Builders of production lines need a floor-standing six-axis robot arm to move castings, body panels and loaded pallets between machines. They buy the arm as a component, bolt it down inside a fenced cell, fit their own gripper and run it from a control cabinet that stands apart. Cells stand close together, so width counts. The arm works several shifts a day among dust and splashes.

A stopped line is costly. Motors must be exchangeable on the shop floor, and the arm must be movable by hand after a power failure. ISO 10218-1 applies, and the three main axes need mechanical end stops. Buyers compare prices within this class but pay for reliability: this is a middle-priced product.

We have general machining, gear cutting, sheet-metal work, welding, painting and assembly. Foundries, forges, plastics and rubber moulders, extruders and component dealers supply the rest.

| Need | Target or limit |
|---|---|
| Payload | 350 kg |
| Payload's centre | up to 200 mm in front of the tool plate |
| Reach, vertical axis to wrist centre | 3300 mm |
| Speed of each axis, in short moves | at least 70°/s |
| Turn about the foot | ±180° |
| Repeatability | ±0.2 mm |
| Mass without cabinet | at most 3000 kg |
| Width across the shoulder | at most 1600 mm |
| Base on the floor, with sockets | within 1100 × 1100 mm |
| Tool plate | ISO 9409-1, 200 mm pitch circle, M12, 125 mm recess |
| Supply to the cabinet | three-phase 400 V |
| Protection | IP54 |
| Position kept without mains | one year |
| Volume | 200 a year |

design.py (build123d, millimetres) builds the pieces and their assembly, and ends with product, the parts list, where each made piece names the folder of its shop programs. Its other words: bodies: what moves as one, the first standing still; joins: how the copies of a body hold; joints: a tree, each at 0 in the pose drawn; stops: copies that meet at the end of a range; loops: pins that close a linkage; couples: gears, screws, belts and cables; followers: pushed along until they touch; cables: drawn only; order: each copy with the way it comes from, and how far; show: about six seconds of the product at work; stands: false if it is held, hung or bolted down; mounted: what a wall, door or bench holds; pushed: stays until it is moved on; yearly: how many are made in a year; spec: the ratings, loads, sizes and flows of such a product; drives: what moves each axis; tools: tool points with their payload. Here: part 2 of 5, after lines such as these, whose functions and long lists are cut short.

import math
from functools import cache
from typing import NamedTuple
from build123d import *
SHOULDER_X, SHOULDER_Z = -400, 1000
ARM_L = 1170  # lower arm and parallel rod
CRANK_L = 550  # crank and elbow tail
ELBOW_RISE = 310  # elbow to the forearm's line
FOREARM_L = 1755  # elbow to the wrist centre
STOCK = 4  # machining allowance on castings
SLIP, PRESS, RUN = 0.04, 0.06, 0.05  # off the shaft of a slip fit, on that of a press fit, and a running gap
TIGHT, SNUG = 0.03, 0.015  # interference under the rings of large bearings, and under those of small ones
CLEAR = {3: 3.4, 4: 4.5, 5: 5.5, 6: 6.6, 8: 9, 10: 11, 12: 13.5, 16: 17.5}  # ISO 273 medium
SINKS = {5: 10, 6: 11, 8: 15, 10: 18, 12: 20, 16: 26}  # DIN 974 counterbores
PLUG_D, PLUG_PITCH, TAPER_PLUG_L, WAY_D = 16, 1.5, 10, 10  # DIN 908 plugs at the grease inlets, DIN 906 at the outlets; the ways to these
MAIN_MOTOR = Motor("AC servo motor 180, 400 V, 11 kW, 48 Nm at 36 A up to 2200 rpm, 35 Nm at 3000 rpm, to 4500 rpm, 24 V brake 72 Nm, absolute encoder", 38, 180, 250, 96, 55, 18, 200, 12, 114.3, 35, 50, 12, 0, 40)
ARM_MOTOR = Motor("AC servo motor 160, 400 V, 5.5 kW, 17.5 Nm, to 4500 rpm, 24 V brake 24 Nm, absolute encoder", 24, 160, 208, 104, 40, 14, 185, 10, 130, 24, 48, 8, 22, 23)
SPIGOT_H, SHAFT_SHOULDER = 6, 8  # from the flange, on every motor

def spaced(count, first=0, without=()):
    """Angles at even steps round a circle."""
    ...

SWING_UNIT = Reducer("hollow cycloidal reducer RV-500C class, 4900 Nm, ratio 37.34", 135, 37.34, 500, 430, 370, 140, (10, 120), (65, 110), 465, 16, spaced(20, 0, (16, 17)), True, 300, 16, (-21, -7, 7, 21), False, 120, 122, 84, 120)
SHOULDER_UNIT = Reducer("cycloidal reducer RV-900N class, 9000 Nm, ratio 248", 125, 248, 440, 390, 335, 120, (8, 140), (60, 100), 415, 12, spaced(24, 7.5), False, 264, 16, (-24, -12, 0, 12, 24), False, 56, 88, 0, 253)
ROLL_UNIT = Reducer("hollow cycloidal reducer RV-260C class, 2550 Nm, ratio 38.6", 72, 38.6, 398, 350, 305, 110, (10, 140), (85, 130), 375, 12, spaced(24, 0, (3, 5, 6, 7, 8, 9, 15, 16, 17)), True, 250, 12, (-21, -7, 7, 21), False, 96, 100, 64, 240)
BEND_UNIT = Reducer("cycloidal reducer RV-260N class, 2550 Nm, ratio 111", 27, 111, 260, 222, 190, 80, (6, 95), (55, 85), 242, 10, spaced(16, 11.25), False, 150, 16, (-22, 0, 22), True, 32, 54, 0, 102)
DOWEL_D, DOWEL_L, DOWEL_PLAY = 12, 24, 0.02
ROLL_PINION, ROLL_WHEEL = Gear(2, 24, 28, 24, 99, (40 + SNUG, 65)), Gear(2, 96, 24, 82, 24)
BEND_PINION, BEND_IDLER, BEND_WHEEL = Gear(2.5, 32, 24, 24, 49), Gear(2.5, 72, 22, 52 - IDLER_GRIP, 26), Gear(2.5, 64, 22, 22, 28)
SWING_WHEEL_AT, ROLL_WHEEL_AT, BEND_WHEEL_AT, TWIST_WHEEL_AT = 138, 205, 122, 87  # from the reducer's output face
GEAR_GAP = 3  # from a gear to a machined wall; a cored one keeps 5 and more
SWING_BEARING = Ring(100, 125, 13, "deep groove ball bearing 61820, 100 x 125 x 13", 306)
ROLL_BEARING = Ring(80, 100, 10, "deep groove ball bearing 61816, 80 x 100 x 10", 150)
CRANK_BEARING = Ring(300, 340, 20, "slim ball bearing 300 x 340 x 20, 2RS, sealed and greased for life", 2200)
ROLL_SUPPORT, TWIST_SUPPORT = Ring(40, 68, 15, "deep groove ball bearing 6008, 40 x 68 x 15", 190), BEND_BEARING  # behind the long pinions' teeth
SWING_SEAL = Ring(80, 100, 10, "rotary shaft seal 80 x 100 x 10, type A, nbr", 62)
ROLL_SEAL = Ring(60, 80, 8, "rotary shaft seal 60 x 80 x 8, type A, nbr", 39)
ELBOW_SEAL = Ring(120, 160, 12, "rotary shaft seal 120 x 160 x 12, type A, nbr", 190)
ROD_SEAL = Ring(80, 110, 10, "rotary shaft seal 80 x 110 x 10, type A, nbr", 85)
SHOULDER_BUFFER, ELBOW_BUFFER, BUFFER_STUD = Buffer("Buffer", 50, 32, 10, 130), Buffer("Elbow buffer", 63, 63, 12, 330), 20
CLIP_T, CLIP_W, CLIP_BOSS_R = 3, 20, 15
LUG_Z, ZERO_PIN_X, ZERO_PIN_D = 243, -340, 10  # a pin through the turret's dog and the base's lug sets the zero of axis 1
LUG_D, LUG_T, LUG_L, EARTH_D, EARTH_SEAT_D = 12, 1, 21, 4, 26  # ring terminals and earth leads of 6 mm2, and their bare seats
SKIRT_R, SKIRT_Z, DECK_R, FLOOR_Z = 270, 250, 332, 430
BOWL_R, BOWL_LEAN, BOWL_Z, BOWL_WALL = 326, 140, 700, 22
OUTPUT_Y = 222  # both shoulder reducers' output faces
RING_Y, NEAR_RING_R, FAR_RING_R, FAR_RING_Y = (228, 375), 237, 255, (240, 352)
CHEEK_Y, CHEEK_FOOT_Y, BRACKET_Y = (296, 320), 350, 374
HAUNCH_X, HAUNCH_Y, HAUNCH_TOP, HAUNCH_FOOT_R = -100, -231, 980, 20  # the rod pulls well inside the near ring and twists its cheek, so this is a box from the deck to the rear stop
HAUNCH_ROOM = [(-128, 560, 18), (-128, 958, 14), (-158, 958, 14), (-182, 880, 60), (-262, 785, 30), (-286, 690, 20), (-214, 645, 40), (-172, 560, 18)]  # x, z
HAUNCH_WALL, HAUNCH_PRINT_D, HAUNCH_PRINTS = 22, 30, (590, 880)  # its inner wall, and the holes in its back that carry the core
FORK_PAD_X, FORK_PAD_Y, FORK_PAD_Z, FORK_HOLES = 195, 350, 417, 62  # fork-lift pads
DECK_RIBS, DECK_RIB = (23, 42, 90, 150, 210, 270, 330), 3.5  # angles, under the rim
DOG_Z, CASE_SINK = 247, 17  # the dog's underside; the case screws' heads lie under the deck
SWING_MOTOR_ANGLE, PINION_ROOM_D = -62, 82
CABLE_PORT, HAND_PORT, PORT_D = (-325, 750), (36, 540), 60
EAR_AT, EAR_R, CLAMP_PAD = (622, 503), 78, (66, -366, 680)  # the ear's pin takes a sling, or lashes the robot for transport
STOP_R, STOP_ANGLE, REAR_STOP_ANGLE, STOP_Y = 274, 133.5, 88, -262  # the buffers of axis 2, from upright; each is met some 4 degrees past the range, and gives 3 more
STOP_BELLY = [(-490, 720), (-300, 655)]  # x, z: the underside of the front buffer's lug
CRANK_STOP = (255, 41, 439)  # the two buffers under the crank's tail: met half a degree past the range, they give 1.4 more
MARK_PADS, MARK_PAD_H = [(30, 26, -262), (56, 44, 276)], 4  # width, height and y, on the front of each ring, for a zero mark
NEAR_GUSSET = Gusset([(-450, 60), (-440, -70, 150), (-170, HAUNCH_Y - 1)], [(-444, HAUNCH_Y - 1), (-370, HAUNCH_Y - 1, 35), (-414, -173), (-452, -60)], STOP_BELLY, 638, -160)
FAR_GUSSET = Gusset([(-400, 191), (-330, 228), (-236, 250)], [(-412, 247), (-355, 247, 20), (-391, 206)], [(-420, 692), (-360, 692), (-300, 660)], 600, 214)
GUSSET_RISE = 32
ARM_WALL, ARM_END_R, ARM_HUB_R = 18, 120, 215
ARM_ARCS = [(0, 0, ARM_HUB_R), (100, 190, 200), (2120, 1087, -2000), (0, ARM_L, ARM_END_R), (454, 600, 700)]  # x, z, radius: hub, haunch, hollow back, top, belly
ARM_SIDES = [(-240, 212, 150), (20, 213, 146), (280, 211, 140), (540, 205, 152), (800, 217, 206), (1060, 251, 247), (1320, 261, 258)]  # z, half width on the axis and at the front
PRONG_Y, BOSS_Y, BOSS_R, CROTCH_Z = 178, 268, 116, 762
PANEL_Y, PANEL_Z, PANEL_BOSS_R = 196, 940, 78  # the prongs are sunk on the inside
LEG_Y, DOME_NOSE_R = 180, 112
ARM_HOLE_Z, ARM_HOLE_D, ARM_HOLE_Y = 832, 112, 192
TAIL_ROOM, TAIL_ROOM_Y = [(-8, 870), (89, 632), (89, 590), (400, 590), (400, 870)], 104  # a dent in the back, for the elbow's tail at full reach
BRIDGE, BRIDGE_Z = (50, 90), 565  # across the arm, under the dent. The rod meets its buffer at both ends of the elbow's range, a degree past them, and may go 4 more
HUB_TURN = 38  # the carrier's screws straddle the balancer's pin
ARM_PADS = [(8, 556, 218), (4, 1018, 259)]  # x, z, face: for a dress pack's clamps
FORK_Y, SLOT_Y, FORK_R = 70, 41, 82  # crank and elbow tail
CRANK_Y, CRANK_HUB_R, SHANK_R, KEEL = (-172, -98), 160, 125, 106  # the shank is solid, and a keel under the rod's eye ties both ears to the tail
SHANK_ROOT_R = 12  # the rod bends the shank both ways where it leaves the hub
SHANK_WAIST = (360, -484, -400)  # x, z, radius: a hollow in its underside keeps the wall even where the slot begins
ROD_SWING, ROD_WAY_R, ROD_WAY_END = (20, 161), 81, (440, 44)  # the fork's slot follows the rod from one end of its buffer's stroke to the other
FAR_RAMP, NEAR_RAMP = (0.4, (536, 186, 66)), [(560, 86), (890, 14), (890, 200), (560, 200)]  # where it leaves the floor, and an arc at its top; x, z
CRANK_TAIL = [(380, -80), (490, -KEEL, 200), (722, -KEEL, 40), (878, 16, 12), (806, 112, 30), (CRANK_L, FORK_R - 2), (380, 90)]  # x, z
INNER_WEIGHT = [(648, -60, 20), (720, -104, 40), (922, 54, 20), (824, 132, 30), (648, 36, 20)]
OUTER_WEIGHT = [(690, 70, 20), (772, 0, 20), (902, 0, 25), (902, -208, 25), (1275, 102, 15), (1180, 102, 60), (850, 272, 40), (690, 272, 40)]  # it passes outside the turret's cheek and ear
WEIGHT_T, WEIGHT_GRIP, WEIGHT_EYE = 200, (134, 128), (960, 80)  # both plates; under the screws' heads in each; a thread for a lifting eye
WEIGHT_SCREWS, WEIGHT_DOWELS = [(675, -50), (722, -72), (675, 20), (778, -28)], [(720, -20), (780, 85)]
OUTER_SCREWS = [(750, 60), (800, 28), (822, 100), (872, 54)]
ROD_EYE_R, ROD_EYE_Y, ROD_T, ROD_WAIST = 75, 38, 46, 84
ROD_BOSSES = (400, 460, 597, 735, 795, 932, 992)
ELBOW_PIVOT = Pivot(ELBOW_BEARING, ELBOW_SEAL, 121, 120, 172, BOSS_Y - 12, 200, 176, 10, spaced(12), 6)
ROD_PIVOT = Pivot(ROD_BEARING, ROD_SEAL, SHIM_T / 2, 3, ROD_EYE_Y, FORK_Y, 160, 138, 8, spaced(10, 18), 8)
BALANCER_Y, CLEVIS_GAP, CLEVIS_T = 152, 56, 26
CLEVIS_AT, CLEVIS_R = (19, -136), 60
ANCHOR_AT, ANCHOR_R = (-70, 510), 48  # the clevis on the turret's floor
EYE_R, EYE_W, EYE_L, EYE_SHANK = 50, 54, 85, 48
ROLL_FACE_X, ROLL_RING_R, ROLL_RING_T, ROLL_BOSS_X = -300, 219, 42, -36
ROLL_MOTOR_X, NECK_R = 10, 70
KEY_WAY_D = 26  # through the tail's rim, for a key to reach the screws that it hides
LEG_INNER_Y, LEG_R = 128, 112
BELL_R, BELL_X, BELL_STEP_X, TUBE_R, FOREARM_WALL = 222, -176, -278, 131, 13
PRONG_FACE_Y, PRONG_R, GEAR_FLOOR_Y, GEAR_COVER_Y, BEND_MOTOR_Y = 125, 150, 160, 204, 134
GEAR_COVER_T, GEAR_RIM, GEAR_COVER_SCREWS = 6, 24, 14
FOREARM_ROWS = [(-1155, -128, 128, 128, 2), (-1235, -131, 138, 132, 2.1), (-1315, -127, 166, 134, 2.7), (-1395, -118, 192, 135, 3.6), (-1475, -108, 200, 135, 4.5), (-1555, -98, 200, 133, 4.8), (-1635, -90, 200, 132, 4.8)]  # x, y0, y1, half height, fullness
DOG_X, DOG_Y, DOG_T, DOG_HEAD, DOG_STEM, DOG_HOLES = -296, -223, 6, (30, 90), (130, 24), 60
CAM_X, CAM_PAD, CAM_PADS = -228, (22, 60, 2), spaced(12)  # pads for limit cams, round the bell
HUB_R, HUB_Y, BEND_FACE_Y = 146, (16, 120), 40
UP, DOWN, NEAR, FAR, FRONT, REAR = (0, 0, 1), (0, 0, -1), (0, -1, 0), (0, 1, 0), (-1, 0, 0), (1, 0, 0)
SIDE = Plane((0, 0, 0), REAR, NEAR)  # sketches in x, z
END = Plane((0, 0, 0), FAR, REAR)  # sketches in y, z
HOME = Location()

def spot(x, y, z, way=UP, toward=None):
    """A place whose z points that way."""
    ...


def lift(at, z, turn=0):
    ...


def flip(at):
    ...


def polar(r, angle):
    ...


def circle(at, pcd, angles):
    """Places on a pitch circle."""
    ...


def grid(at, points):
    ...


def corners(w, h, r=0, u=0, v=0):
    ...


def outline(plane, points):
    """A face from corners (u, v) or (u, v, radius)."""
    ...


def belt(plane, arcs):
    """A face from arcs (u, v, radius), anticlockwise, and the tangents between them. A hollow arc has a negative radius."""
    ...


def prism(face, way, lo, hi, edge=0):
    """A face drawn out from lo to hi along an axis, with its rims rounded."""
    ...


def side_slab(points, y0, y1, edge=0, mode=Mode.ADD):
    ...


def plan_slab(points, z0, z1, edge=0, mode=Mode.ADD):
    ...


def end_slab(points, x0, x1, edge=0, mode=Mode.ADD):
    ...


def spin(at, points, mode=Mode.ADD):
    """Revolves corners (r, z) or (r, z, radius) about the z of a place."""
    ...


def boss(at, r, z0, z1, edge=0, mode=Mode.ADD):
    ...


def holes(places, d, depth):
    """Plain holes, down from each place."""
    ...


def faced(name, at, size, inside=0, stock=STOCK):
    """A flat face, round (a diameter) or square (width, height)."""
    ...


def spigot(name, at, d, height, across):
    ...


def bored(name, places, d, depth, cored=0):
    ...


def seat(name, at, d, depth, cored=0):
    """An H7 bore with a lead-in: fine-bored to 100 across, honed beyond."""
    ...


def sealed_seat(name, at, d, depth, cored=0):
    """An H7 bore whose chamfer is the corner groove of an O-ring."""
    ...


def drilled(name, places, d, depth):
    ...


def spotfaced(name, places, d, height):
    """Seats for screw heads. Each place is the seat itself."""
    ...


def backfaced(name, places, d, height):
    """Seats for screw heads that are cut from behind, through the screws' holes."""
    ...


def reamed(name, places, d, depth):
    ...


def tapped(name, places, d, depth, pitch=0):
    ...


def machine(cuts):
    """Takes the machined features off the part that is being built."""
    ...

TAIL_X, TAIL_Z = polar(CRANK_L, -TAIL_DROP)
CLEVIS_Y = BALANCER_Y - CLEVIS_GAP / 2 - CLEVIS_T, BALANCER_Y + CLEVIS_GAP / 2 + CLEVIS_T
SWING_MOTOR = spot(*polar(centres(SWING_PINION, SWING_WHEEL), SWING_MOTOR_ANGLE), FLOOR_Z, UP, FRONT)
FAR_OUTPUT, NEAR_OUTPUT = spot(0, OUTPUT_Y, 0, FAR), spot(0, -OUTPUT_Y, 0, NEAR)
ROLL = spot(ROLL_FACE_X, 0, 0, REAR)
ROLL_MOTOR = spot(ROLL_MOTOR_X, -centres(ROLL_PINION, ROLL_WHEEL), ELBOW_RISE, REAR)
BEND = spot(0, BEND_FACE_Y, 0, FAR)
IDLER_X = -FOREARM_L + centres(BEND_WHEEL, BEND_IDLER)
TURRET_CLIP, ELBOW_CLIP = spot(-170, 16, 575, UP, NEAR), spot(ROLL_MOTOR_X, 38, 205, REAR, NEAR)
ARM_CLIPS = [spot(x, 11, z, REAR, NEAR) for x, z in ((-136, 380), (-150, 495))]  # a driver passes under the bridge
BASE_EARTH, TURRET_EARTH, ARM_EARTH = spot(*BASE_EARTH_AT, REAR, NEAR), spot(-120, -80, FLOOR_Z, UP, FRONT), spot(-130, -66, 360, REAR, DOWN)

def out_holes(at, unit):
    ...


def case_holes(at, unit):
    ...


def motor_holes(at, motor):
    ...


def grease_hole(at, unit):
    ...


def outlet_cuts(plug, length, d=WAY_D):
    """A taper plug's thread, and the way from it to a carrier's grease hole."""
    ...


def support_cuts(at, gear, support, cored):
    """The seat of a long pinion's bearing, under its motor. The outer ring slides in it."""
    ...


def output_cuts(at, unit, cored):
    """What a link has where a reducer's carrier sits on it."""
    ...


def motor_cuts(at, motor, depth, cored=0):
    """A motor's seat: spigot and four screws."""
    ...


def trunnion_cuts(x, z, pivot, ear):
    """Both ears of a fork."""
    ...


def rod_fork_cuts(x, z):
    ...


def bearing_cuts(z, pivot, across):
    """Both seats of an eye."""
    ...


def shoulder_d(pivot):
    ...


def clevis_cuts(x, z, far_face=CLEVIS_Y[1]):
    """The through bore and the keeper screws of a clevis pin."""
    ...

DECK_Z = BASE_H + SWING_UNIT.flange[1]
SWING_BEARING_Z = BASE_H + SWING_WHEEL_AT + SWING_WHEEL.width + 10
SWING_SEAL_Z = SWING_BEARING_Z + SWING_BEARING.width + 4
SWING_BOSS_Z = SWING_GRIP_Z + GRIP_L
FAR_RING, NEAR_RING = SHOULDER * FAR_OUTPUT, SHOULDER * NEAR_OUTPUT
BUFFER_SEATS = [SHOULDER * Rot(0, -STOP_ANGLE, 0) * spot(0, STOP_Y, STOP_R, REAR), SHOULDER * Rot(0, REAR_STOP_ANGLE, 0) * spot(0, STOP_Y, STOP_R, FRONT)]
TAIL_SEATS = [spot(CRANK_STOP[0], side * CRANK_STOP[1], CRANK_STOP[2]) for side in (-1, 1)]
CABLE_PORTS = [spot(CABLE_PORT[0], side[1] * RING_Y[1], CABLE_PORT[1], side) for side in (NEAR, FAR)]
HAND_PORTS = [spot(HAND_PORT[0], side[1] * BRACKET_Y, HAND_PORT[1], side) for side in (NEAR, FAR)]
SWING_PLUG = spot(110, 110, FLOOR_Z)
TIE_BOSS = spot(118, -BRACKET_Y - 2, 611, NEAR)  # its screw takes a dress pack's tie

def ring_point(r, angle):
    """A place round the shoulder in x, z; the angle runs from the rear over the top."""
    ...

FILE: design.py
@cache
def turret_casting():
    top = FLOOR_Z + STOCK
    with BuildPart() as turret:
        # the bowl leans forward to carry the cheeks
        with BuildSketch(Plane.XY.offset(FLOOR_Z - 6)):
            Circle(BOWL_R)
        with BuildSketch(Plane((-BOWL_LEAN, 0, BOWL_Z))):
            Circle(BOWL_R)
        loft()
        with BuildSketch(Plane.XY.offset(FLOOR_Z - 7)):
            Circle(BOWL_R - BOWL_WALL)
        with BuildSketch(Plane((-BOWL_LEAN, 0, BOWL_Z + 1))):
            Circle(BOWL_R - BOWL_WALL)
        room = loft(mode=Mode.SUBTRACT)
        for side, (edge, crook, belly, low, climb_y) in ((-1, NEAR_GUSSET), (1, FAR_GUSSET)):
            back, high = side * CHEEK_Y[0], BOWL_Z + GUSSET_RISE
            plan = outline(Plane.XY, edge + [(edge[-1][0], back), (crook[0][0], back)] + crook)
            climb = outline(END, [(back, low), (-back, low), (-back, BOWL_Z), (climb_y, BOWL_Z, 50), (crook[0][1], high), (back, high)])
            gusset = prism(plan, UP, low, high) & prism(climb, REAR, -500, 0)
            add(gusset & room)
            add(gusset & prism(outline(SIDE, [*belly, (0, belly[-1][1]), (0, high), (belly[0][0], high)]), (0, side, 0), 120, 260))
        plan_slab(corners(600, 800, 0, 230, 0), 400, 800, mode=Mode.SUBTRACT)
        end_slab([(-150, 448, 22), (150, 448, 22), (108, 558, 50), (-108, 558, 50)], -500, -200, mode=Mode.SUBTRACT)  # window
        spin(HOME, [(0, DECK_Z - STOCK), (254, DECK_Z - STOCK), (254, SKIRT_Z, 4), (SKIRT_R, SKIRT_Z, 4), (SKIRT_R, DECK_Z, 8), (322, DECK_Z, 10), (322, 384, 6), (DECK_R, 392, 6),
                    (DECK_R, top + 8, 8), (310, top + 8), (300, top), (70, top, 6), (62, SWING_BOSS_Z + STOCK), (0, SWING_BOSS_Z + STOCK)])
        for side, r in ((-1, NEAR_RING_R), (1, FAR_RING_R)):
            wall = [ring_point(r - 4, 30), (96, 768, 300), (158, 630), (172, 420), (-110, 420), (-100, 555, 60), ring_point(r - 4, 240), (SHOULDER_X, SHOULDER_Z)]
            side_slab(wall, side * CHEEK_Y[0], side * CHEEK_Y[1], 3)
            foot = [(-215, 842), (106, 722, 10), (164, 620), (178, 425), (-118, 425), (-108, 553, 60), ring_point(r - 1, 240), ring_point(r - 40, 290)]
            add(bevelled(foot, side * (CHEEK_Y[1] - 8), side * CHEEK_FOOT_Y))
            if side > 0:
                rib = [ring_point(r - 3, 241), (-104, 553), (-92, 580, 8), (-330, 735, 60), (-300, 830), (-400, 830)]
                side_slab(rib, RING_Y[0] + 14, CHEEK_Y[1] - 3, 6)
            else:
                toe, back = HAUNCH_Y + HAUNCH_FOOT_R + 2, 3 - CHEEK_Y[1]
                section = outline(END, [(back, FLOOR_Z), (toe, FLOOR_Z), (toe, top), (HAUNCH_Y, top, HAUNCH_FOOT_R), (HAUNCH_Y, HAUNCH_TOP), (back, HAUNCH_TOP)])
                haunch = prism(section, REAR, SHOULDER_X, HAUNCH_X)
                add(haunch & room)
                add(haunch & prism(outline(SIDE, wall), FAR, back, 0))
            bracket = outline(SIDE, [(-146, 690), (-104, 456, 12), (182, 456, 12), (180, 560, 100), (118, 690)])
            ramp = outline(END, [(side * y, *rest) for y, *rest in ((CHEEK_Y[0] + 6, 456), (BRACKET_Y, 456, 6), (BRACKET_Y, 610, 150), (CHEEK_FOOT_Y - 4, 676), (CHEEK_Y[0] + 6, 676))])
            add(prism(bracket, FAR, -400, 400) & prism(ramp, REAR, -200, 200))
            for x in (-FORK_PAD_X, FORK_PAD_X):
                add(prism(outline(SIDE, corners(112, 62, 8, x, FORK_PAD_Z)), (0, side, 0), 190, FORK_PAD_Y + STOCK) - Solid.make_cylinder(DECK_R - 26, FLOOR_Z + 50))
            plan_slab([(-FORK_PAD_X - 54, side * (FORK_PAD_Y - 12)), (-FORK_PAD_X - 54, side * 200), (-300, side * 138)], FORK_PAD_Z - 21, FORK_PAD_Z + 21)  # the front pad blends into the rim
        boss(TIE_BOSS, 12, -20, 0, 2)
        side_slab(corners(96, 28, 13, CLAMP_PAD[0], CLAMP_PAD[2]), -CHEEK_Y[1], -RING_Y[1] - STOCK)  # pad for a cable clamp; it is cast high, to take the gate
        spin(NEAR_RING, [(0, RING_Y[0] - OUTPUT_Y), (NEAR_RING_R, RING_Y[0] - OUTPUT_Y, 10), (NEAR_RING_R, RING_Y[1] - OUTPUT_Y + STOCK, 16), (0, RING_Y[1] - OUTPUT_Y + STOCK)])
        spin(FAR_RING, [(0, FAR_RING_Y[0] - OUTPUT_Y), (FAR_RING_R, FAR_RING_Y[0] - OUTPUT_Y, 8), (FAR_RING_R, FAR_RING_Y[1] - OUTPUT_Y, 14), (NEAR_RING_R - 2, FAR_RING_Y[1] - OUTPUT_Y),
                        (NEAR_RING_R - 2, RING_Y[1] - OUTPUT_Y + STOCK), (0, RING_Y[1] - OUTPUT_Y + STOCK)])
        stop = [ring_point(NEAR_RING_R - 20, 90 + STOP_ANGLE), (*ring_point(STOP_R + 36, 90 + STOP_ANGLE), 8), (*STOP_BELLY[0], 200), STOP_BELLY[1], (-330, 790)]
        side_slab(stop, STOP_Y - 31, STOP_Y + 31, 5)
        side_slab(corners(84, 92, 16, -412, 736), FAR_RING_Y[0] + 6, FAR_RING_Y[0] + 80, 6)  # lug under the far ring
        boss(spot(-408, FAR_RING_Y[0], 752, NEAR), 27, -10, 4, 3)
        rear = [ring_point(NEAR_RING_R - 20, 90 - REAR_STOP_ANGLE), (*ring_point(STOP_R + 34, 90 - REAR_STOP_ANGLE), 8), (*ring_point(STOP_R + 34, 78 - REAR_STOP_ANGLE), 20), ring_point(NEAR_RING_R - 20, 52 - REAR_STOP_ANGLE)]
        side_slab(rear, -CHEEK_Y[0] - 8, STOP_Y + 31, 5)
        for (w, h, y), r in zip(MARK_PADS, (NEAR_RING_R, FAR_RING_R)):
            end_slab(corners(w, h, 4, y, SHOULDER_Z), SHOULDER_X - r - MARK_PAD_H, SHOULDER_X - r + 6)
        for at in CABLE_PORTS:
            boss(at, PORT_D / 2 + 10, -60, STOCK)
        for at in TAIL_SEATS:
            boss(at, SHOULDER_BUFFER.d / 2, FLOOR_Z - CRANK_STOP[2], STOCK)
        boss(TURRET_CLIP, CLIP_BOSS_R, FLOOR_Z - TURRET_CLIP.position.Z, 0, 3)
        side_slab([(-260, DOG_Z, 4), (-356, DOG_Z, 6), (-376, 322, 10), (-362, DECK_Z - 2), (-260, DECK_Z - 2)], -24, 24, 3)  # the dog, for the zero pin and the limiter
        wings = outline(Plane.XY, [(-205, -160), (-300, -150, 30), (-368, -30, 20), (-368, 30, 20), (-300, 150, 30), (-205, 160)])
        add(prism(wings, UP, DECK_Z - 18, DECK_Z - 4, 3) - Solid.make_cylinder(SKIRT_R - 8, DECK_Z))
        side_slab([(240, 386), (630, 386, 50), (705, 470, 70), (705, 585, EAR_R), (540, 585, EAR_R), (540, 448, 30), (240, 448)], *CLEVIS_Y, 5)  # the ear
        x, z = ANCHOR_AT
        add(prism(belt(SIDE, [(x - ANCHOR_R + 6, FLOOR_Z - 4, 6), (x + ANCHOR_R + 26, FLOOR_Z - 4, 6), (x, z, ANCHOR_R)]), FAR, *CLEVIS_Y, 4))
        for slot in ([(500, 442, 10), (740, 442), (740, 620), (500, 620)], corners(200, 160, 0, x, z + 80 - EYE_R - 8)):
            side_slab(slot, BALANCER_Y - CLEVIS_GAP / 2, BALANCER_Y + CLEVIS_GAP / 2, mode=Mode.SUBTRACT)
        # cored rooms
        spin(HOME, [(0, 300), (206, 300), (206, DECK_Z + 16), (212, DECK_Z + 24), (212, SWING_BEARING_Z - 3, 12), (42, SWING_BEARING_Z - 3), (42, 480), (0, 480)], Mode.SUBTRACT)
        for at in motor_holes(SWING_MOTOR, MAIN_MOTOR):  # so that these holes stay blind
            boss(flip(at), 14, 2, 26, 3)
        pocket = outline(Plane.XZ, [(SKIRT_R - 4, DECK_Z + 12), (SKIRT_R + 8, DECK_Z - 2), (306, DECK_Z - 2), (304, 412, 8), (SKIRT_R - 4, 412, 8)])
        for first, last in zip(DECK_RIBS, DECK_RIBS[1:] + DECK_RIBS[:1]):
            add(Solid.revolve(pocket, (last - first) % 360 - DECK_RIB, Axis.Z).rotate(Axis.Z, first + DECK_RIB / 2), mode=Mode.SUBTRACT)
        for side in (NEAR, FAR):
            side_slab(corners(236, 170, 30, 22, 556), side[1] * (CHEEK_Y[0] - 6), side[1] * (CHEEK_Y[0] + 34), 8, Mode.SUBTRACT)
        boss(spot(-408, RING_Y[0], 752, FAR), 16, -2, 96, 10, Mode.SUBTRACT)
        across = -CHEEK_Y[0], HAUNCH_Y - HAUNCH_WALL
        side_slab(HAUNCH_ROOM, *across, 6, Mode.SUBTRACT)
        holes([spot(HAUNCH_X + 1, sum(across) / 2, z, REAR) for z in HAUNCH_PRINTS], HAUNCH_PRINT_D, HAUNCH_X - HAUNCH_ROOM[0][0] + 2)
        for at in CABLE_PORTS:
            boss(at, PORT_D / 2 - STOCK, RING_Y[0] - RING_Y[1] - 24, 10, mode=Mode.SUBTRACT)
        for at in HAND_PORTS:
            boss(at, PORT_D / 2 - STOCK, CHEEK_Y[0] - BRACKET_Y - 2, 2, mode=Mode.SUBTRACT)
        boss(SWING_MOTOR, PINION_ROOM_D / 2, DECK_Z + 7 - FLOOR_Z, 10, mode=Mode.SUBTRACT)
        add(prism(outline(Plane(SWING_MOTOR), corners(MAIN_MOTOR.side + 8, MAIN_MOTOR.side + 8, 14)), UP, STOCK, STOCK + 20), mode=Mode.SUBTRACT)
        for at in (NEAR_RING, FAR_RING):
            inner, outer, step = SHOULDER_UNIT.body_d / 2 - STOCK, SHOULDER_UNIT.flange_d / 2 + 3, SHOULDER_UNIT.flange[0] + STOCK
            spin(at, [(0, 0), (inner, 0), (inner, step), (outer, step), (outer, 170), (0, 170)], Mode.SUBTRACT)
    return turret.part


def bevelled(points, y0, y1):
    """A cheek's thicker foot, whose top edge slopes out from the wall."""
    (xa, za), (xb, zb) = points[0][:2], points[1][:2]
    slab = prism(outline(SIDE, points), FAR, min(y0, y1), max(y0, y1))
    along = Vector(xb - xa, 0, zb - za).normalized()
    rise = Vector(-along.Z, 0, along.X) * 52 + Vector(0, y0 - y1, 0)
    normal = along.cross(rise).normalized()
    return slab.split(Plane(Vector(xa, y0, za) + Vector(0, (y1 - y0) * 0.1, 0), along, normal if normal.Z > 0 else -normal), Keep.BOTTOM)


def ring_cuts(at):
    unit, face = SHOULDER_UNIT, RING_Y[1] - OUTPUT_Y
    return [faced("ring face", lift(at, face), 2 * NEAR_RING_R, unit.flange_d + 6),
            bored("flange seat", [lift(at, unit.flange[0] + STOCK + 1)], unit.flange_d + 3, STOCK + 1, unit.body_d - 2 * STOCK),
            seat("reducer seat", lift(at, unit.flange[0]), unit.body_d, unit.flange[0] - 4, unit.body_d - 2 * STOCK),
            tapped("case screws", case_holes(lift(at, unit.flange[0]), unit), 12, 24)]


TURRET_CUTS = [
    bored("flange seat", [spot(0, 0, DECK_Z - STOCK - 1, DOWN)], SWING_UNIT.flange_d + 4, STOCK + 1, 412),
    sealed_seat("reducer pilot", spot(0, 0, DECK_Z, DOWN), SWING_UNIT.body_d, 12, 412),
    seat("bearing seat", spot(0, 0, SWING_BEARING_Z - 3, DOWN), SWING_BEARING.d, SWING_BEARING.width + 3, 84),
    bored("behind the bearing", [spot(0, 0, SWING_BEARING_Z + SWING_BEARING.width, DOWN)], SWING_BEARING.d - 7, 1.5, 84),
    faced("seal boss", spot(0, 0, SWING_BOSS_Z), 130, 84),
    seat("seat of seal and grip", spot(0, 0, SWING_BOSS_Z), SWING_SEAL.d, SWING_BOSS_Z - SWING_SEAL_Z, 84),
    bored("round the pipe", [spot(0, 0, SWING_SEAL_Z)], 92, 6, 84),
    faced("motor pad", SWING_MOTOR, (MAIN_MOTOR.side + 4, MAIN_MOTOR.side + 4, 12), PINION_ROOM_D),
    *motor_cuts(SWING_MOTOR, MAIN_MOTOR, 15, PINION_ROOM_D),
    spotfaced("screw seats", case_holes(spot(0, 0, FLOOR_Z - CASE_SINK), SWING_UNIT), SINKS[16], CASE_SINK + STOCK + 1),
    drilled("case screws", case_holes(spot(0, 0, DECK_Z, DOWN), SWING_UNIT._replace(case_angles=[-a for a in SWING_UNIT.case_angles])), CLEAR[16], FLOOR_Z - CASE_SINK - DECK_Z + 1),
    spotfaced("seats of plug and earth lead", [SWING_PLUG, TURRET_EARTH], EARTH_SEAT_D, STOCK + 1),
    *[faced("buffer's seat", at, SHOULDER_BUFFER.d + 2) for at in TAIL_SEATS],
    tapped("earth screw", [TURRET_EARTH], 6, 13),
    reamed("zero pin", [spot(ZERO_PIN_X, 0, DOG_Z, DOWN)], ZERO_PIN_D, DECK_Z - DOG_Z),
    tapped("oil plug", [SWING_PLUG], PLUG_D, 27, PLUG_PITCH),
    *ring_cuts(NEAR_RING), *ring_cuts(FAR_RING),
    *[faced("port face", at, PORT_D + 24, PORT_D - 2 * STOCK) for at in CABLE_PORTS],
    *[bored("port", [at], PORT_D, 20, PORT_D - 2 * STOCK) for at in CABLE_PORTS + HAND_PORTS],
    *[cut for side in (NEAR, FAR) for x in (-FORK_PAD_X, FORK_PAD_X) for at in [spot(x, side[1] * FORK_PAD_Y, FORK_PAD_Z, side)]
      for cut in (faced("fork-lift pad", at, (116, 64)), tapped("fork-lift screws", circle(at, FORK_HOLES, (0, 180)), 16, 30))],
    faced("clamp pad", spot(*CLAMP_PAD, NEAR), (100, 32), stock=RING_Y[1] + STOCK + CLAMP_PAD[1]),
    tapped("clamp screws", circle(spot(*CLAMP_PAD, NEAR), 64, (0, 180)), 8, 16),
    *[tapped("buffer studs", seats, SHOULDER_BUFFER.stud, BUFFER_STUD + 3) for seats in (BUFFER_SEATS, TAIL_SEATS)],
    tapped("cable clip", [TURRET_CLIP], 8, 16),
    tapped("tie screw", [TIE_BOSS], 8, 20),
    *clevis_cuts(*EAR_AT), *clevis_cuts(*ANCHOR_AT),
]


@cache
def make_turret():
    with BuildPart() as turret:
        add(turret_casting())
        machine(TURRET_CUTS)
    return turret.part


# ================================================================ lower arm
ARM_HUB = lift(FAR_OUTPUT, 0, -HUB_TURN)
DOME_PLUG, DOME_HOLE = Vector(-130, 150, 92), spot(-138, 170, -130, NEAR)
DOME_WAY = DOME_PLUG - grease_hole(ARM_HUB, SHOULDER_UNIT).position
DOME_BOSS, GAUGE_PAD = Plane(DOME_PLUG, z_dir=DOME_WAY).location, spot(0, -216, 342, NEAR)
BRIDGE_SEAT = spot(TAIL_ROOM[1][0], 0, BRIDGE_Z, REAR)


def arm_profile(wall):
    return belt(SIDE, [(x, z, r - wall) for x, z, r in ARM_ARCS])


def arm_barrel(wall):
    """The crowned sides, which flare out to the prongs."""
    wires = []
    for z, half, front in ARM_SIDES:
        drop = half - front
        flank = [(-290, half - 1.5 * drop), (-240, front), (-120, half - 0.22 * drop), (0, half), (160, half - 2), (330, half - 14)]
        far, near = ([Vector(x, side * (y - wall), z) for x, y in flank] for side in (1, -1))
        wires.append(Wire([Edge.make_spline(far), Edge.make_line(far[-1], near[-1]), Edge.make_spline(near[::-1]), Edge.make_line(near[0], far[0])]))
    return Solid.make_loft(wires)


def crotch(wall):
    """The U between the prongs."""
    half, low = PRONG_Y + wall, CROTCH_Z - wall
    curve = Edge.make_bezier(*[Vector(y, z) for y, z in ((-half, 1060), (-half, 860), (-0.75 * half, low - 60), (0.75 * half, low - 60), (half, 860), (half, 1060))])
    return Face(Wire([curve, *Wire.make_polygon([(half, 1060), (half, 1340), (-half, 1340), (-half, 1060)], close=False).edges()])).moved(END.location)

@cache
def lower_arm_casting():
    with BuildPart() as room:
        add(arm_barrel(ARM_WALL))
        add(prism(arm_profile(ARM_WALL), FAR, -300, 300), mode=Mode.INTERSECT)
        add(prism(crotch(ARM_WALL), REAR, -400, 400), mode=Mode.SUBTRACT)
        end_slab([(-LEG_Y + 2, 90), (182, 90, 30), (182, 230, 100), (170, 300, 100), (170, 900), (-LEG_Y + 2, 900)], -400, 400, mode=Mode.INTERSECT)
        side_slab([(-300, 212), (-72, 158, 110), (-58, 24), (-300, 24)], -20, 300, mode=Mode.SUBTRACT)
        side_slab([(x - ARM_WALL, z) for x, z in TAIL_ROOM], -TAIL_ROOM_Y - ARM_WALL, TAIL_ROOM_Y + ARM_WALL, mode=Mode.SUBTRACT)
        for at in (*ARM_CLIPS, ARM_EARTH):
            boss(at, CLIP_BOSS_R, -110, 0, 3, Mode.SUBTRACT)
    with BuildPart() as arm:
        add(arm_barrel(0))
        add(prism(arm_profile(0), FAR, -300, 300), mode=Mode.INTERSECT)
        fillet([e for e in arm.edges() if abs((e @ 0).Y - (e @ 1).Y) < 250], 9)
        add(prism(crotch(0), REAR, -400, 400), mode=Mode.SUBTRACT)
        # below the arch the far leg narrows to a nose, out of which the dome swells
        side_slab([(-300, 190), (-92, 142, 90), (-70, -64, 60), (70, -64, 60), (330, 215), (400, 215), (400, -300), (-300, -300)], 0, 300, mode=Mode.SUBTRACT)
        spin(FAR_OUTPUT, [(0, CLEVIS_Y[0] - OUTPUT_Y + 2), (DOME_NOSE_R, CLEVIS_Y[0] - OUTPUT_Y + 2, 8), (146, -62, 150), (ARM_HUB_R + 1, -20, 10), (ARM_HUB_R + 1, STOCK, 3), (0, STOCK)])
        spin(NEAR_OUTPUT, [(0, LEG_Y - OUTPUT_Y), (ARM_HUB_R + 5, LEG_Y - OUTPUT_Y, 8), (ARM_HUB_R + 5, STOCK, 6), (0, STOCK)])
        end_slab([(-LEG_Y, -260), (16, -260), (16, 10, 120), (66, 150, 60), (0, 226, 70), (-100, 176, 120), (-LEG_Y, 30, 150)], -400, 400, mode=Mode.SUBTRACT)  # arch
        side_slab([(-170, -260), (-170, 170, 168), (400, 170), (400, -260)], 1 - LEG_Y, -58, mode=Mode.SUBTRACT)  # room for the crank's hub
        add(room.part, mode=Mode.SUBTRACT)
        end_slab([(-LEG_Y + 4, 60), (96, 60), (96, 660, 80), (-96, 660, 80), (-LEG_Y + 4, 400, 200)], 60, 400, mode=Mode.SUBTRACT)  # room for the crank
        plan_slab(corners(200, 2 * SLOT_Y - 16, 8, 232, 0), -40, 80, mode=Mode.SUBTRACT)  # and for the rod
        side_slab(TAIL_ROOM, -TAIL_ROOM_Y, TAIL_ROOM_Y, mode=Mode.SUBTRACT)
        side_slab(corners(*BRIDGE, 6, BRIDGE_SEAT.position.X - BRIDGE[0] / 2, BRIDGE_Z), -LEG_Y - 5, LEG_Y + 5)
        plan_slab(corners(112, 250, 55, -49, 0), CROTCH_Z - 60, 900, mode=Mode.SUBTRACT)  # cable way
        x, z = CLEVIS_AT
        side_slab([(x - CLEVIS_R - 24, -50), (x - CLEVIS_R + 4, z - CLEVIS_R, CLEVIS_R - 6), (x + CLEVIS_R - 4, z - CLEVIS_R, CLEVIS_R - 6), (x + CLEVIS_R + 24, -50)], *CLEVIS_Y, 6)
        side_slab([(-150, -260), (-116, -102, 14), (-60, -76, 60), (20, -72, 30), (250, 104), (330, 104), (330, -260)], BALANCER_Y - CLEVIS_GAP / 2, BALANCER_Y + CLEVIS_GAP / 2, mode=Mode.SUBTRACT)
        for side in (NEAR, FAR):
            boss(spot(0, side[1] * BOSS_Y, ARM_L, side), BOSS_R, -40, STOCK, 6)
        side_slab([(-76, 243), (0, 251, 300), (76, 243), (84, 288, 8), (0, 300, 300), (-84, 288, 8)], -190, STOP_Y - SHOULDER_BUFFER.d / 2, 4)  # stop block
        for x, z, face in ARM_PADS:
            side_slab(corners(92, 30, 14, x, z), -face + 30, -face, 3)
        side_slab(corners(160, 22, 10, 0, GAUGE_PAD.position.Z), -195, GAUGE_PAD.position.Y - STOCK)  # pad for the zero gauge
        boss(DOME_BOSS, 18, -50, 0, 4)
        for side in (NEAR, FAR):
            spin(spot(0, 0, ARM_HOLE_Z, side), [(0, ARM_HOLE_Y), (ARM_HOLE_D / 2 - 2, ARM_HOLE_Y, 5), (ARM_HOLE_D / 2 + 2, 260), (0, 260)], Mode.SUBTRACT)
        boss(spot(0, 0, ARM_L, FAR), ELBOW_SEAL.bore / 2 - STOCK, -300, 300, mode=Mode.SUBTRACT)
        boss(NEAR_OUTPUT, CRANK_BEARING.d / 2 - 7, LEG_Y - OUTPUT_Y - 1, 10, mode=Mode.SUBTRACT)
        spin(FAR_OUTPUT, [(0, -160), (44, -160, 20), (SHOULDER_UNIT.pilot_d / 2 - STOCK, 10), (0, 10)], Mode.SUBTRACT)
        side_slab([(-98, -46, 36), (8, -48, 30), (150, 62, 20), (150, 110, 12), (-50, 110, 20), (-98, 40, 40)], 128, 180, 10, Mode.SUBTRACT)  # the dome is hollow
        panel = arm_profile(ARM_WALL + 2) & outline(SIDE, corners(600, 2 * (ARM_L - PANEL_Z), 0, 0, ARM_L))
        add(prism(panel.face(), FAR, -PANEL_Y, PANEL_Y) - Solid.make_cylinder(PANEL_BOSS_R, 600, Plane(spot(0, -300, ARM_L, FAR))), mode=Mode.SUBTRACT)
    return arm.part


ARM_CUTS = [
    faced("hub face", FAR_OUTPUT, 2 * ARM_HUB_R + 6, 104),
    *output_cuts(ARM_HUB, SHOULDER_UNIT, 104),
    tapped("carrier screws", out_holes(ARM_HUB, SHOULDER_UNIT), 16, 25),
    *outlet_cuts(DOME_BOSS, round(DOME_WAY.length) + 4),
    tapped("cable clips", ARM_CLIPS, 8, 16),
    tapped("earth screw", [ARM_EARTH], 6, 13),
    tapped("buffer stud", [BRIDGE_SEAT], ELBOW_BUFFER.stud, BUFFER_STUD + 3),
    drilled("transport lock", [DOME_HOLE], 20, 36),
    bored("leg face", [lift(NEAR_OUTPUT, STOCK + 1)], 2 * ARM_HUB_R + 14, STOCK + 1, CRANK_BEARING.d - 14),
    seat("bearing seat", NEAR_OUTPUT, CRANK_BEARING.d - TIGHT, CRANK_BEARING.width, CRANK_BEARING.d - 14),
    *[cut for side in (NEAR, FAR) for at in [spot(0, side[1] * BOSS_Y, ARM_L, side)]
      for cut in (faced("boss", at, 2 * BOSS_R + 2, 112), bored("trunnion's recess", [at], ELBOW_PIVOT.flange_d + 1, BOSS_Y - ELBOW_PIVOT.face, 112))],
    *trunnion_cuts(0, ARM_L, ELBOW_PIVOT, ELBOW_PIVOT.face - PRONG_Y),
    *[tapped("clamp screws", circle(spot(x, -face, z, NEAR), 62, (0, 180)), 8, 14) for x, z, face in ARM_PADS],
    faced("gauge pad", GAUGE_PAD, (164, 26)),
    tapped("gauge screws", circle(GAUGE_PAD, 136, (0, 180)), 8, 12),
    reamed("gauge pins", circle(GAUGE_PAD, 28, (0, 180)), 8, 12),
    *clevis_cuts(*CLEVIS_AT, OUTPUT_Y),
]


@cache
def make_lower_arm():
    with BuildPart() as arm:
        add(lower_arm_casting())
        machine(ARM_CUTS)
    return arm.part


# ================================================================ crank and parallel rod
CRANK_OUTLET = flip(lift(grease_hole(NEAR_OUTPUT, SHOULDER_UNIT), -OUTPUT_Y - CRANK_Y[1]))
WEIGHT_PAD = spot(0, FORK_Y, 0, NEAR)  # its x and y are the crank's x and z


def rod_way(share, angle):
    """An arc on the floor of the fork's slot, a share of the way from the rod's eye to one end."""
    u, v = polar(share * ROD_WAY_END[0], angle)
    return CRANK_L + u, v, ROD_WAY_R + share * (ROD_WAY_END[1] - ROD_WAY_R)


@cache
def crank_casting():
    fork, neck, face = FORK_Y + STOCK, CRANK_BEARING.bore / 2 + STOCK, -OUTPUT_Y - CRANK_Y[0]
    shank = prism(belt(SIDE, [(0, 0, SHANK_R), SHANK_WAIST, (CRANK_L, 0, FORK_R)]), FAR, -200, 100)
    with BuildPart() as root:
        toe, top = neck + SHANK_ROOT_R + 1, face + SHANK_ROOT_R + 1
        spin(NEAR_OUTPUT, [(0, top), (neck, top), (neck, face, SHANK_ROOT_R), (toe, face), (toe, face - 10), (0, face - 10)])
        add(shank, mode=Mode.INTERSECT)
    with BuildPart() as crank:
        add(shank)
        side_slab(CRANK_TAIL, -200, 100)
        plan_slab([(-200, CRANK_Y[0]), (228, CRANK_Y[0], 80), (340, STOCK - FORK_Y, 60), (900, STOCK - FORK_Y), (900, FORK_Y - STOCK), (380, FORK_Y - STOCK, 60), (200, CRANK_Y[1], 80), (-200, CRANK_Y[1])], -200, 200, mode=Mode.INTERSECT)
        spin(NEAR_OUTPUT, [(0, STOCK), (neck, STOCK), (neck, face - 2), (CRANK_HUB_R, face - 8), (CRANK_HUB_R, -OUTPUT_Y - CRANK_Y[1] + 10, 8), (0, -OUTPUT_Y - CRANK_Y[1] + 10)])
        add(root.part)
        boss(spot(CRANK_L, 0, 0, FAR), FORK_R - 1, -fork, fork)
        boss(CRANK_OUTLET, 16, -14, 0)
        add(prism(outline(SIDE, CRANK_TAIL) & outline(SIDE, corners(400, 400, 0, CRANK_L + FORK_R + 208)), FAR, SLOT_Y + 2, fork))  # the counterweight's pad
        add(prism(belt(SIDE, [rod_way(0, 0), *[rod_way(1, angle) for angle in ROD_SWING]]), FAR, -SLOT_Y, SLOT_Y, 6), mode=Mode.SUBTRACT)
        add(prism(belt(SIDE, [rod_way(1, ROD_SWING[1]), rod_way(FAR_RAMP[0], ROD_SWING[1]), FAR_RAMP[1]]), FAR, 0, 100), mode=Mode.SUBTRACT)
        side_slab(NEAR_RAMP, -100, SLOT_Y - 6, mode=Mode.SUBTRACT)
        boss(spot(CRANK_L, 0, 0, FAR), ROD_SEAL.bore / 2 - STOCK, -100, 100, mode=Mode.SUBTRACT)
        spin(NEAR_OUTPUT, [(0, -130), (100, -130), (88, -46, 20), (0, -46)], Mode.SUBTRACT)
        spin(NEAR_OUTPUT, [(0, -20), (52, -20, 6), (SHOULDER_UNIT.pilot_d / 2 - STOCK, 10), (0, 10)], Mode.SUBTRACT)
    return crank.part


CRANK_CUTS = [
    faced("hub face", NEAR_OUTPUT, CRANK_BEARING.bore + 12, 100),
    spigot("bearing journal", NEAR_OUTPUT, CRANK_BEARING.bore + TIGHT, CRANK_BEARING.width, CRANK_BEARING.bore + 14),
    *output_cuts(NEAR_OUTPUT, SHOULDER_UNIT, 104),
    tapped("carrier screws", out_holes(NEAR_OUTPUT, SHOULDER_UNIT), 16, 28),
    *outlet_cuts(CRANK_OUTLET, OUTPUT_Y + CRANK_Y[1] + 2),
    *rod_fork_cuts(CRANK_L, 0),
    faced("counterweight's pad", spot(760, FORK_Y, 3, FAR), (244, 224)),
    tapped("counterweight's screws", [flip(at) for at in grid(WEIGHT_PAD, WEIGHT_SCREWS)], 16, 34),
    reamed("counterweight's dowels", [flip(at) for at in grid(WEIGHT_PAD, WEIGHT_DOWELS)], DOWEL_D, DOWEL_L / 2),
]


@cache
def make_crank():
    with BuildPart() as crank:
        add(crank_casting())
        machine(CRANK_CUTS)
    return crank.part


# the counterweight is two flame-cut plates; the near face of each is its top
INNER_HEADS, OUTER_HEADS = ([flip(at) for at in grid(spot(0, 0, WEIGHT_T - grip), places)] for grip, places in zip(WEIGHT_GRIP, (WEIGHT_SCREWS, OUTER_SCREWS)))


def weight_screws(heads, grip):
    return [spotfaced("counterbores", heads, SINKS[16], WEIGHT_T - grip), drilled("screws", heads, CLEAR[16], grip + 1)]


INNER_WEIGHT_CUTS = [
    *weight_screws(INNER_HEADS, WEIGHT_GRIP[0]),
    bored("dowels", grid(spot(0, 0, WEIGHT_T), WEIGHT_DOWELS), DOWEL_D + RUN, DOWEL_L / 2 + 2),
    tapped("screws from the outer plate", [flip(at) for at in grid(HOME, OUTER_SCREWS)], 16, 36),
]
OUTER_WEIGHT_CUTS = [*weight_screws(OUTER_HEADS, WEIGHT_GRIP[1]), tapped("lifting eye", [spot(*WEIGHT_EYE, 0, DOWN)], 16, 30)]


def weight(edge, cuts):
    with BuildPart() as plate:
        plan_slab(edge, 0, WEIGHT_T)
        machine(cuts)
    return plate.part


def make_inner_weight():
    return weight(INNER_WEIGHT, INNER_WEIGHT_CUTS)


def make_outer_weight():
    return weight(OUTER_WEIGHT, OUTER_WEIGHT_CUTS)


@cache
def rod_casting():
    edge, waist, mid = ROD_EYE_R - 4, ROD_WAIST / 2, ARM_L / 2
    with BuildPart() as rod:
        flank = [(edge, 0), (waist + 3, 350, 1500), (waist - 1, mid, 3000), (waist + 3, ARM_L - 350, 1500), (edge, ARM_L)]
        extrude(outline(SIDE, flank + [(-p[0], *p[1:]) for p in flank[::-1]]), ROD_T / 2, both=True, taper=2)
        fillet([e for e in rod.edges() if abs((e @ 0).Y + (e @ 1).Y) > ROD_T - 1 and abs((e @ 0).Z - (e @ 1).Z) > 1], 6)
        for z in (0, ARM_L):
            at, high = spot(0, 0, z, FAR), ROD_EYE_Y + STOCK
            hole = shoulder_d(ROD_PIVOT) / 2
            spin(at, [(0, -high), (ROD_EYE_R - 1, -high, 3), (ROD_EYE_R, 0), (ROD_EYE_R - 1, high, 3), (0, high)])
            spin(at, [(0, -high), (hole + 2, -high), (hole, 0), (hole + 2, high), (0, high)], Mode.SUBTRACT)
        for z in ROD_BOSSES:
            spin(spot(0, -ROD_T / 2, z, NEAR), [(0, -2), (16, -2), (12, 5), (0, 5)])
    return rod.part


ROD_CUTS = [*bearing_cuts(0, ROD_PIVOT, 2 * ROD_EYE_R + 2), *bearing_cuts(ARM_L, ROD_PIVOT, 2 * ROD_EYE_R + 2),
            tapped("clamp screws", [spot(0, -ROD_T / 2 - 5, z, NEAR) for z in ROD_BOSSES], 8, 16)]


@cache
def make_parallel_rod():
    with BuildPart() as rod:
        add(rod_casting())
        machine(ROD_CUTS)
    return rod.part


# ================================================================ elbow housing
ROLL_IN_ELBOW = Pos(0, 0, ELBOW_RISE) * ROLL
ROLL_BEARING_AT = ROLL_WHEEL_AT + ROLL_WHEEL.width + 9
ROLL_SEAL_AT = ROLL_BEARING_AT + ROLL_BEARING.width + 6
ROLL_PLUG = spot(-90, 0, ELBOW_RISE + 128)
ROLL_SEATS = case_holes(lift(ROLL_IN_ELBOW, ROLL_UNIT.flange[1] + ROLL_RING_T), ROLL_UNIT)
LOW_SEATS = [at for at in ROLL_SEATS if at.position.Z < ELBOW_RISE / 2]
LEVEL_SEAT = spot(-145, 0, ELBOW_RISE + ROLL_RING_R + 22)


@cache
def elbow_casting():
    unit, at, mouth = ROLL_UNIT, ROLL_IN_ELBOW, ELBOW_PIVOT.mouth
    face, back, end = unit.flange[1], unit.flange[1] + ROLL_RING_T, ROLL_BOSS_X - ROLL_FACE_X
    x, z = TAIL_X, TAIL_Z
    with BuildPart() as elbow:
        side_slab([(-160, 290), (-160, 60, 40), (-78, -LEG_R - 2, LEG_R - 14), (x + FORK_R, z - FORK_R - 2, FORK_R), (x + FORK_R, z + FORK_R, FORK_R - 2), (420, 30, 60), (385, 70, 40), (208, 232, 24),
                   (0, 128, 120), (-96, 185, 90), (-120, 290)], -200, 200)
        plan_slab([(-200, -mouth + 3), (140, -mouth + 3, 200), (410, -FORK_Y + 4, 120), (700, -FORK_Y + 4), (700, FORK_Y - 4), (410, FORK_Y - 4, 120), (140, mouth - 3, 200), (-200, mouth - 3)], -250, 400, mode=Mode.INTERSECT)
        plan_slab([(-220, -LEG_INNER_Y), (150, -LEG_INNER_Y, 50), (150, LEG_INNER_Y, 50), (-220, LEG_INNER_Y)], -250, 400, mode=Mode.SUBTRACT)
        trough = outline(Plane.XY, [(60, -LEG_INNER_Y + 2), (130, -LEG_INNER_Y + 2, 100), (400, -24, 16), (400, 24, 16), (130, LEG_INNER_Y - 2, 100), (60, LEG_INNER_Y - 2)])
        add(prism(trough, UP, -100, 400) & prism(outline(SIDE, [(0, -60), (235, -60, 40), (440, 6), (440, 300), (0, 300)]), FAR, -200, 200), mode=Mode.SUBTRACT)
        side_slab([(462, 150), (462, -10, 24), (140, -113), (140, -190), (720, -190), (720, 150)], -SLOT_Y, SLOT_Y, mode=Mode.SUBTRACT)
        end_slab(corners(2 * mouth - 14, 70, 10, 0, 112), -164, -126, 6)  # bar under the ring
        spin(at, [(0, face - STOCK), (ROLL_RING_R, face - STOCK), (ROLL_RING_R, back + STOCK, 8), (168, back + STOCK, 20), (126, back + 30, 30), (122, end - 14, 20), (62, end - 14, 6), (58, end), (0, end)])
        spin(ROLL_MOTOR, [(0, -150), (NECK_R + 6, -150), (NECK_R + 6, -70, 10), (NECK_R, -60, 10), (NECK_R, -24, 4), (NECK_R + 6, -14), (0, -14)])
        end_slab(corners(ARM_MOTOR.side - 4, ARM_MOTOR.side - 4, 10, ROLL_MOTOR.position.Y, ELBOW_RISE), ROLL_MOTOR_X - 20, ROLL_MOTOR_X + STOCK)
        plan_slab(corners(34, 60, 6, LEVEL_SEAT.position.X), ELBOW_RISE + ROLL_RING_R - 18, LEVEL_SEAT.position.Z + STOCK)  # lug for the zero gauge
        side_slab([(-130, ELBOW_RISE + 40), (-8, ELBOW_RISE + 40), (-8, ELBOW_RISE + 90, 10), (-130, ELBOW_RISE + 172)], -128, -112, 3)  # rib from the ring to the motor's pad
        side_slab([(-84, ELBOW_RISE + 128, 4), (-78, ELBOW_RISE + 92, 4), (-30, ELBOW_RISE + 92, 4)], -132, -108, mode=Mode.SUBTRACT)  # its window
        boss(spot(-150, -ROLL_RING_R - 3, ELBOW_RISE - 30, NEAR), 11, -12, 0, 2)  # for the zero mark of axis 4
        boss(ROLL_PLUG, 17, -16, STOCK)
        boss(ELBOW_CLIP, CLIP_BOSS_R, -90, 0, 3)
        for side in (NEAR, FAR):
            boss(spot(0, side[1] * mouth, 0, side), LEG_R - 12, ELBOW_PIVOT.seat - mouth - 16, STOCK)
            boss(spot(0, 0, 0, side), shoulder_d(ELBOW_PIVOT) / 2, ELBOW_PIVOT.seat - 4, 200, mode=Mode.SUBTRACT)
            boss(spot(x, side[1] * FORK_Y, z, side), FORK_R - 1, -12, STOCK)
            side_slab([(392, -62, 6), (432, -62, 6), (448, 10), (470, 22), (456, 74, 16), (398, 74, 8)], side[1] * (SLOT_Y + 6), side[1] * (FORK_Y + 12), 4)  # lug
            boss(spot(438, side[1] * (FORK_Y + 6), -94, side), 22, -16, 0, 3)
        boss(spot(x, 0, z, FAR), ROD_SEAL.bore / 2 - STOCK, -100, 100, mode=Mode.SUBTRACT)
        spin(at, [(0, 100), (166, 100), (166, face + 28, 6), (130, face + 32, 20), (106, face + 60, 20), (106, ROLL_BEARING_AT - 2, 8), (33, ROLL_BEARING_AT - 2), (33, 300), (0, 300)], Mode.SUBTRACT)  # gear room
        mouth, seat_r = ROLL_SUPPORT.width + 2 - SHAFT_SHOULDER - ROLL_PINION.journal[1], ROLL_SUPPORT.d / 2
        spin(ROLL_MOTOR, [(0, -128), (32, -128, 8), (32, mouth - 30), (seat_r - STOCK, mouth - 24), (seat_r - STOCK, mouth), (seat_r + 5, mouth), (42, -20), (56, 10), (0, 10)], Mode.SUBTRACT)  # the pinion's way
        for at in (LOW_SEATS[0], LOW_SEATS[1], LOW_SEATS[-2], LOW_SEATS[-1]):
            boss(at, KEY_WAY_D / 2, 20, 480, mode=Mode.SUBTRACT)
    return elbow.part


ELBOW_CUTS = [
    faced("ring face", flip(lift(ROLL_IN_ELBOW, ROLL_UNIT.flange[1])), 2 * ROLL_RING_R + 4, 332),
    sealed_seat("reducer pilot", flip(lift(ROLL_IN_ELBOW, ROLL_UNIT.flange[1])), ROLL_UNIT.body_d, 12, 332),
    seat("bearing seat", flip(lift(ROLL_IN_ELBOW, ROLL_BEARING_AT - 2)), ROLL_BEARING.d, ROLL_BEARING.width + 2, 66),
    bored("behind the bearing", [flip(lift(ROLL_IN_ELBOW, ROLL_BEARING_AT + ROLL_BEARING.width))], ROLL_BEARING.d - 6, 2, 66),
    faced("motor pad", ROLL_MOTOR, (ARM_MOTOR.side, ARM_MOTOR.side)),
    *motor_cuts(ROLL_MOTOR, ARM_MOTOR, 19, 80),
    *support_cuts(ROLL_MOTOR, ROLL_PINION, ROLL_SUPPORT, ROLL_SUPPORT.d - 2 * STOCK),
    seat("seal seat", spot(ROLL_BOSS_X, 0, ELBOW_RISE, REAR), ROLL_SEAL.d, ROLL_BOSS_X - ROLL_FACE_X - ROLL_SEAL_AT, 66),
    spotfaced("screw seats", [at for at in ROLL_SEATS if at not in LOW_SEATS], 24, 12),
    backfaced("screw seats between the legs", LOW_SEATS, 21, STOCK + 2),
    drilled("case screws", [flip(lift(at, -ROLL_RING_T)) for at in ROLL_SEATS], CLEAR[12], ROLL_RING_T + STOCK + 3),
    spotfaced("plug seat", [ROLL_PLUG], 24, 6),
    tapped("oil plug", [ROLL_PLUG], PLUG_D, 27, PLUG_PITCH),
    tapped("cable clip", [ELBOW_CLIP], 8, 16),
    faced("gauge seat", LEVEL_SEAT, (38, 64)),
    *bearing_cuts(0, ELBOW_PIVOT, 2 * LEG_R - 20),
    *rod_fork_cuts(TAIL_X, TAIL_Z),
]


@cache
def make_elbow_housing():
    with BuildPart() as elbow:
        add(elbow_casting())
        machine(ELBOW_CUTS)
    return elbow.part


# ================================================================ forearm
BEND_IN_FOREARM = Pos(-FOREARM_L, 0, 0) * BEND
GEAR_COVER = spot(-FOREARM_L, GEAR_COVER_Y, 0, FAR)
IDLER_SEAT = spot(IDLER_X, GEAR_FLOOR_Y, 0, FAR)
DOG_SEAT = spot(DOG_X, DOG_Y, 0, NEAR)
BEND_PLUG = spot(-FOREARM_L, 174, PRONG_R + 2)
ROLL_HOLE, ROLL_WAY_AT = grease_hole(ROLL, ROLL_UNIT), 18
ROLL_OUTLET = lift(ROLL, -ROLL_WAY_AT, ROLL_UNIT.outlet) * spot(BELL_R, 0, 0, REAR)
PLANET_ROOM = spot(-FOREARM_L, BEND_FACE_Y + BEND_UNIT.case[1] + 1, 0, NEAR)
GEAR_FLOOR = BEND_FACE_Y + BEND_WHEEL_AT + BEND_WHEEL.length - BEND_WHEEL.width - GEAR_GAP


def cam_pad(angle):
    return Rot(angle, 0, 0) * spot(CAM_X, 0, BELL_R - 3 + CAM_PAD[2])


def gear_room(grow):
    """The outline of the prong's gear room, from the wrist centre."""
    return [(-88 - grow, -94 - grow, 86 + grow), (235 + grow / 3, -95 - grow, 90 + grow), (346 + grow, -34 - grow / 2, 24 + grow), (346 + grow, 34 + grow / 2, 24 + grow), (235 + grow / 3, 95 + grow, 90 + grow), (-88 - grow, 94 + grow, 86 + grow)]


def cover_screws():
    """Evenly round the middle of the gear room's rim."""
    rim = outline(Plane.XY, gear_room(GEAR_RIM / 2)).outer_wire()
    return [(round((rim @ (k / GEAR_COVER_SCREWS)).X), round((rim @ (k / GEAR_COVER_SCREWS)).Y)) for k in range(GEAR_COVER_SCREWS)]


def forearm_loft(wall):
    """The round tube, which swells toward the far side to take motor 5 and the prong."""
    wires = []
    for x, y0, y1, high, n in FOREARM_ROWS:
        middle, wide = (y0 + y1) / 2, (y1 - y0) / 2 - wall
        points = []
        for angle in spaced(24, 180):
            c, s = polar(1, angle)
            full = n if c > 0 else min(n, 2.8)
            reach = (abs(c) ** full + abs(s) ** full) ** (-1 / full)
            points.append(Vector(x, middle + wide * reach * c, (high - wall) * reach * s))
        wires.append(Wire([Edge.make_spline(points, periodic=True, parameters=list(range(25)))]))
    return Solid.make_loft(wires)
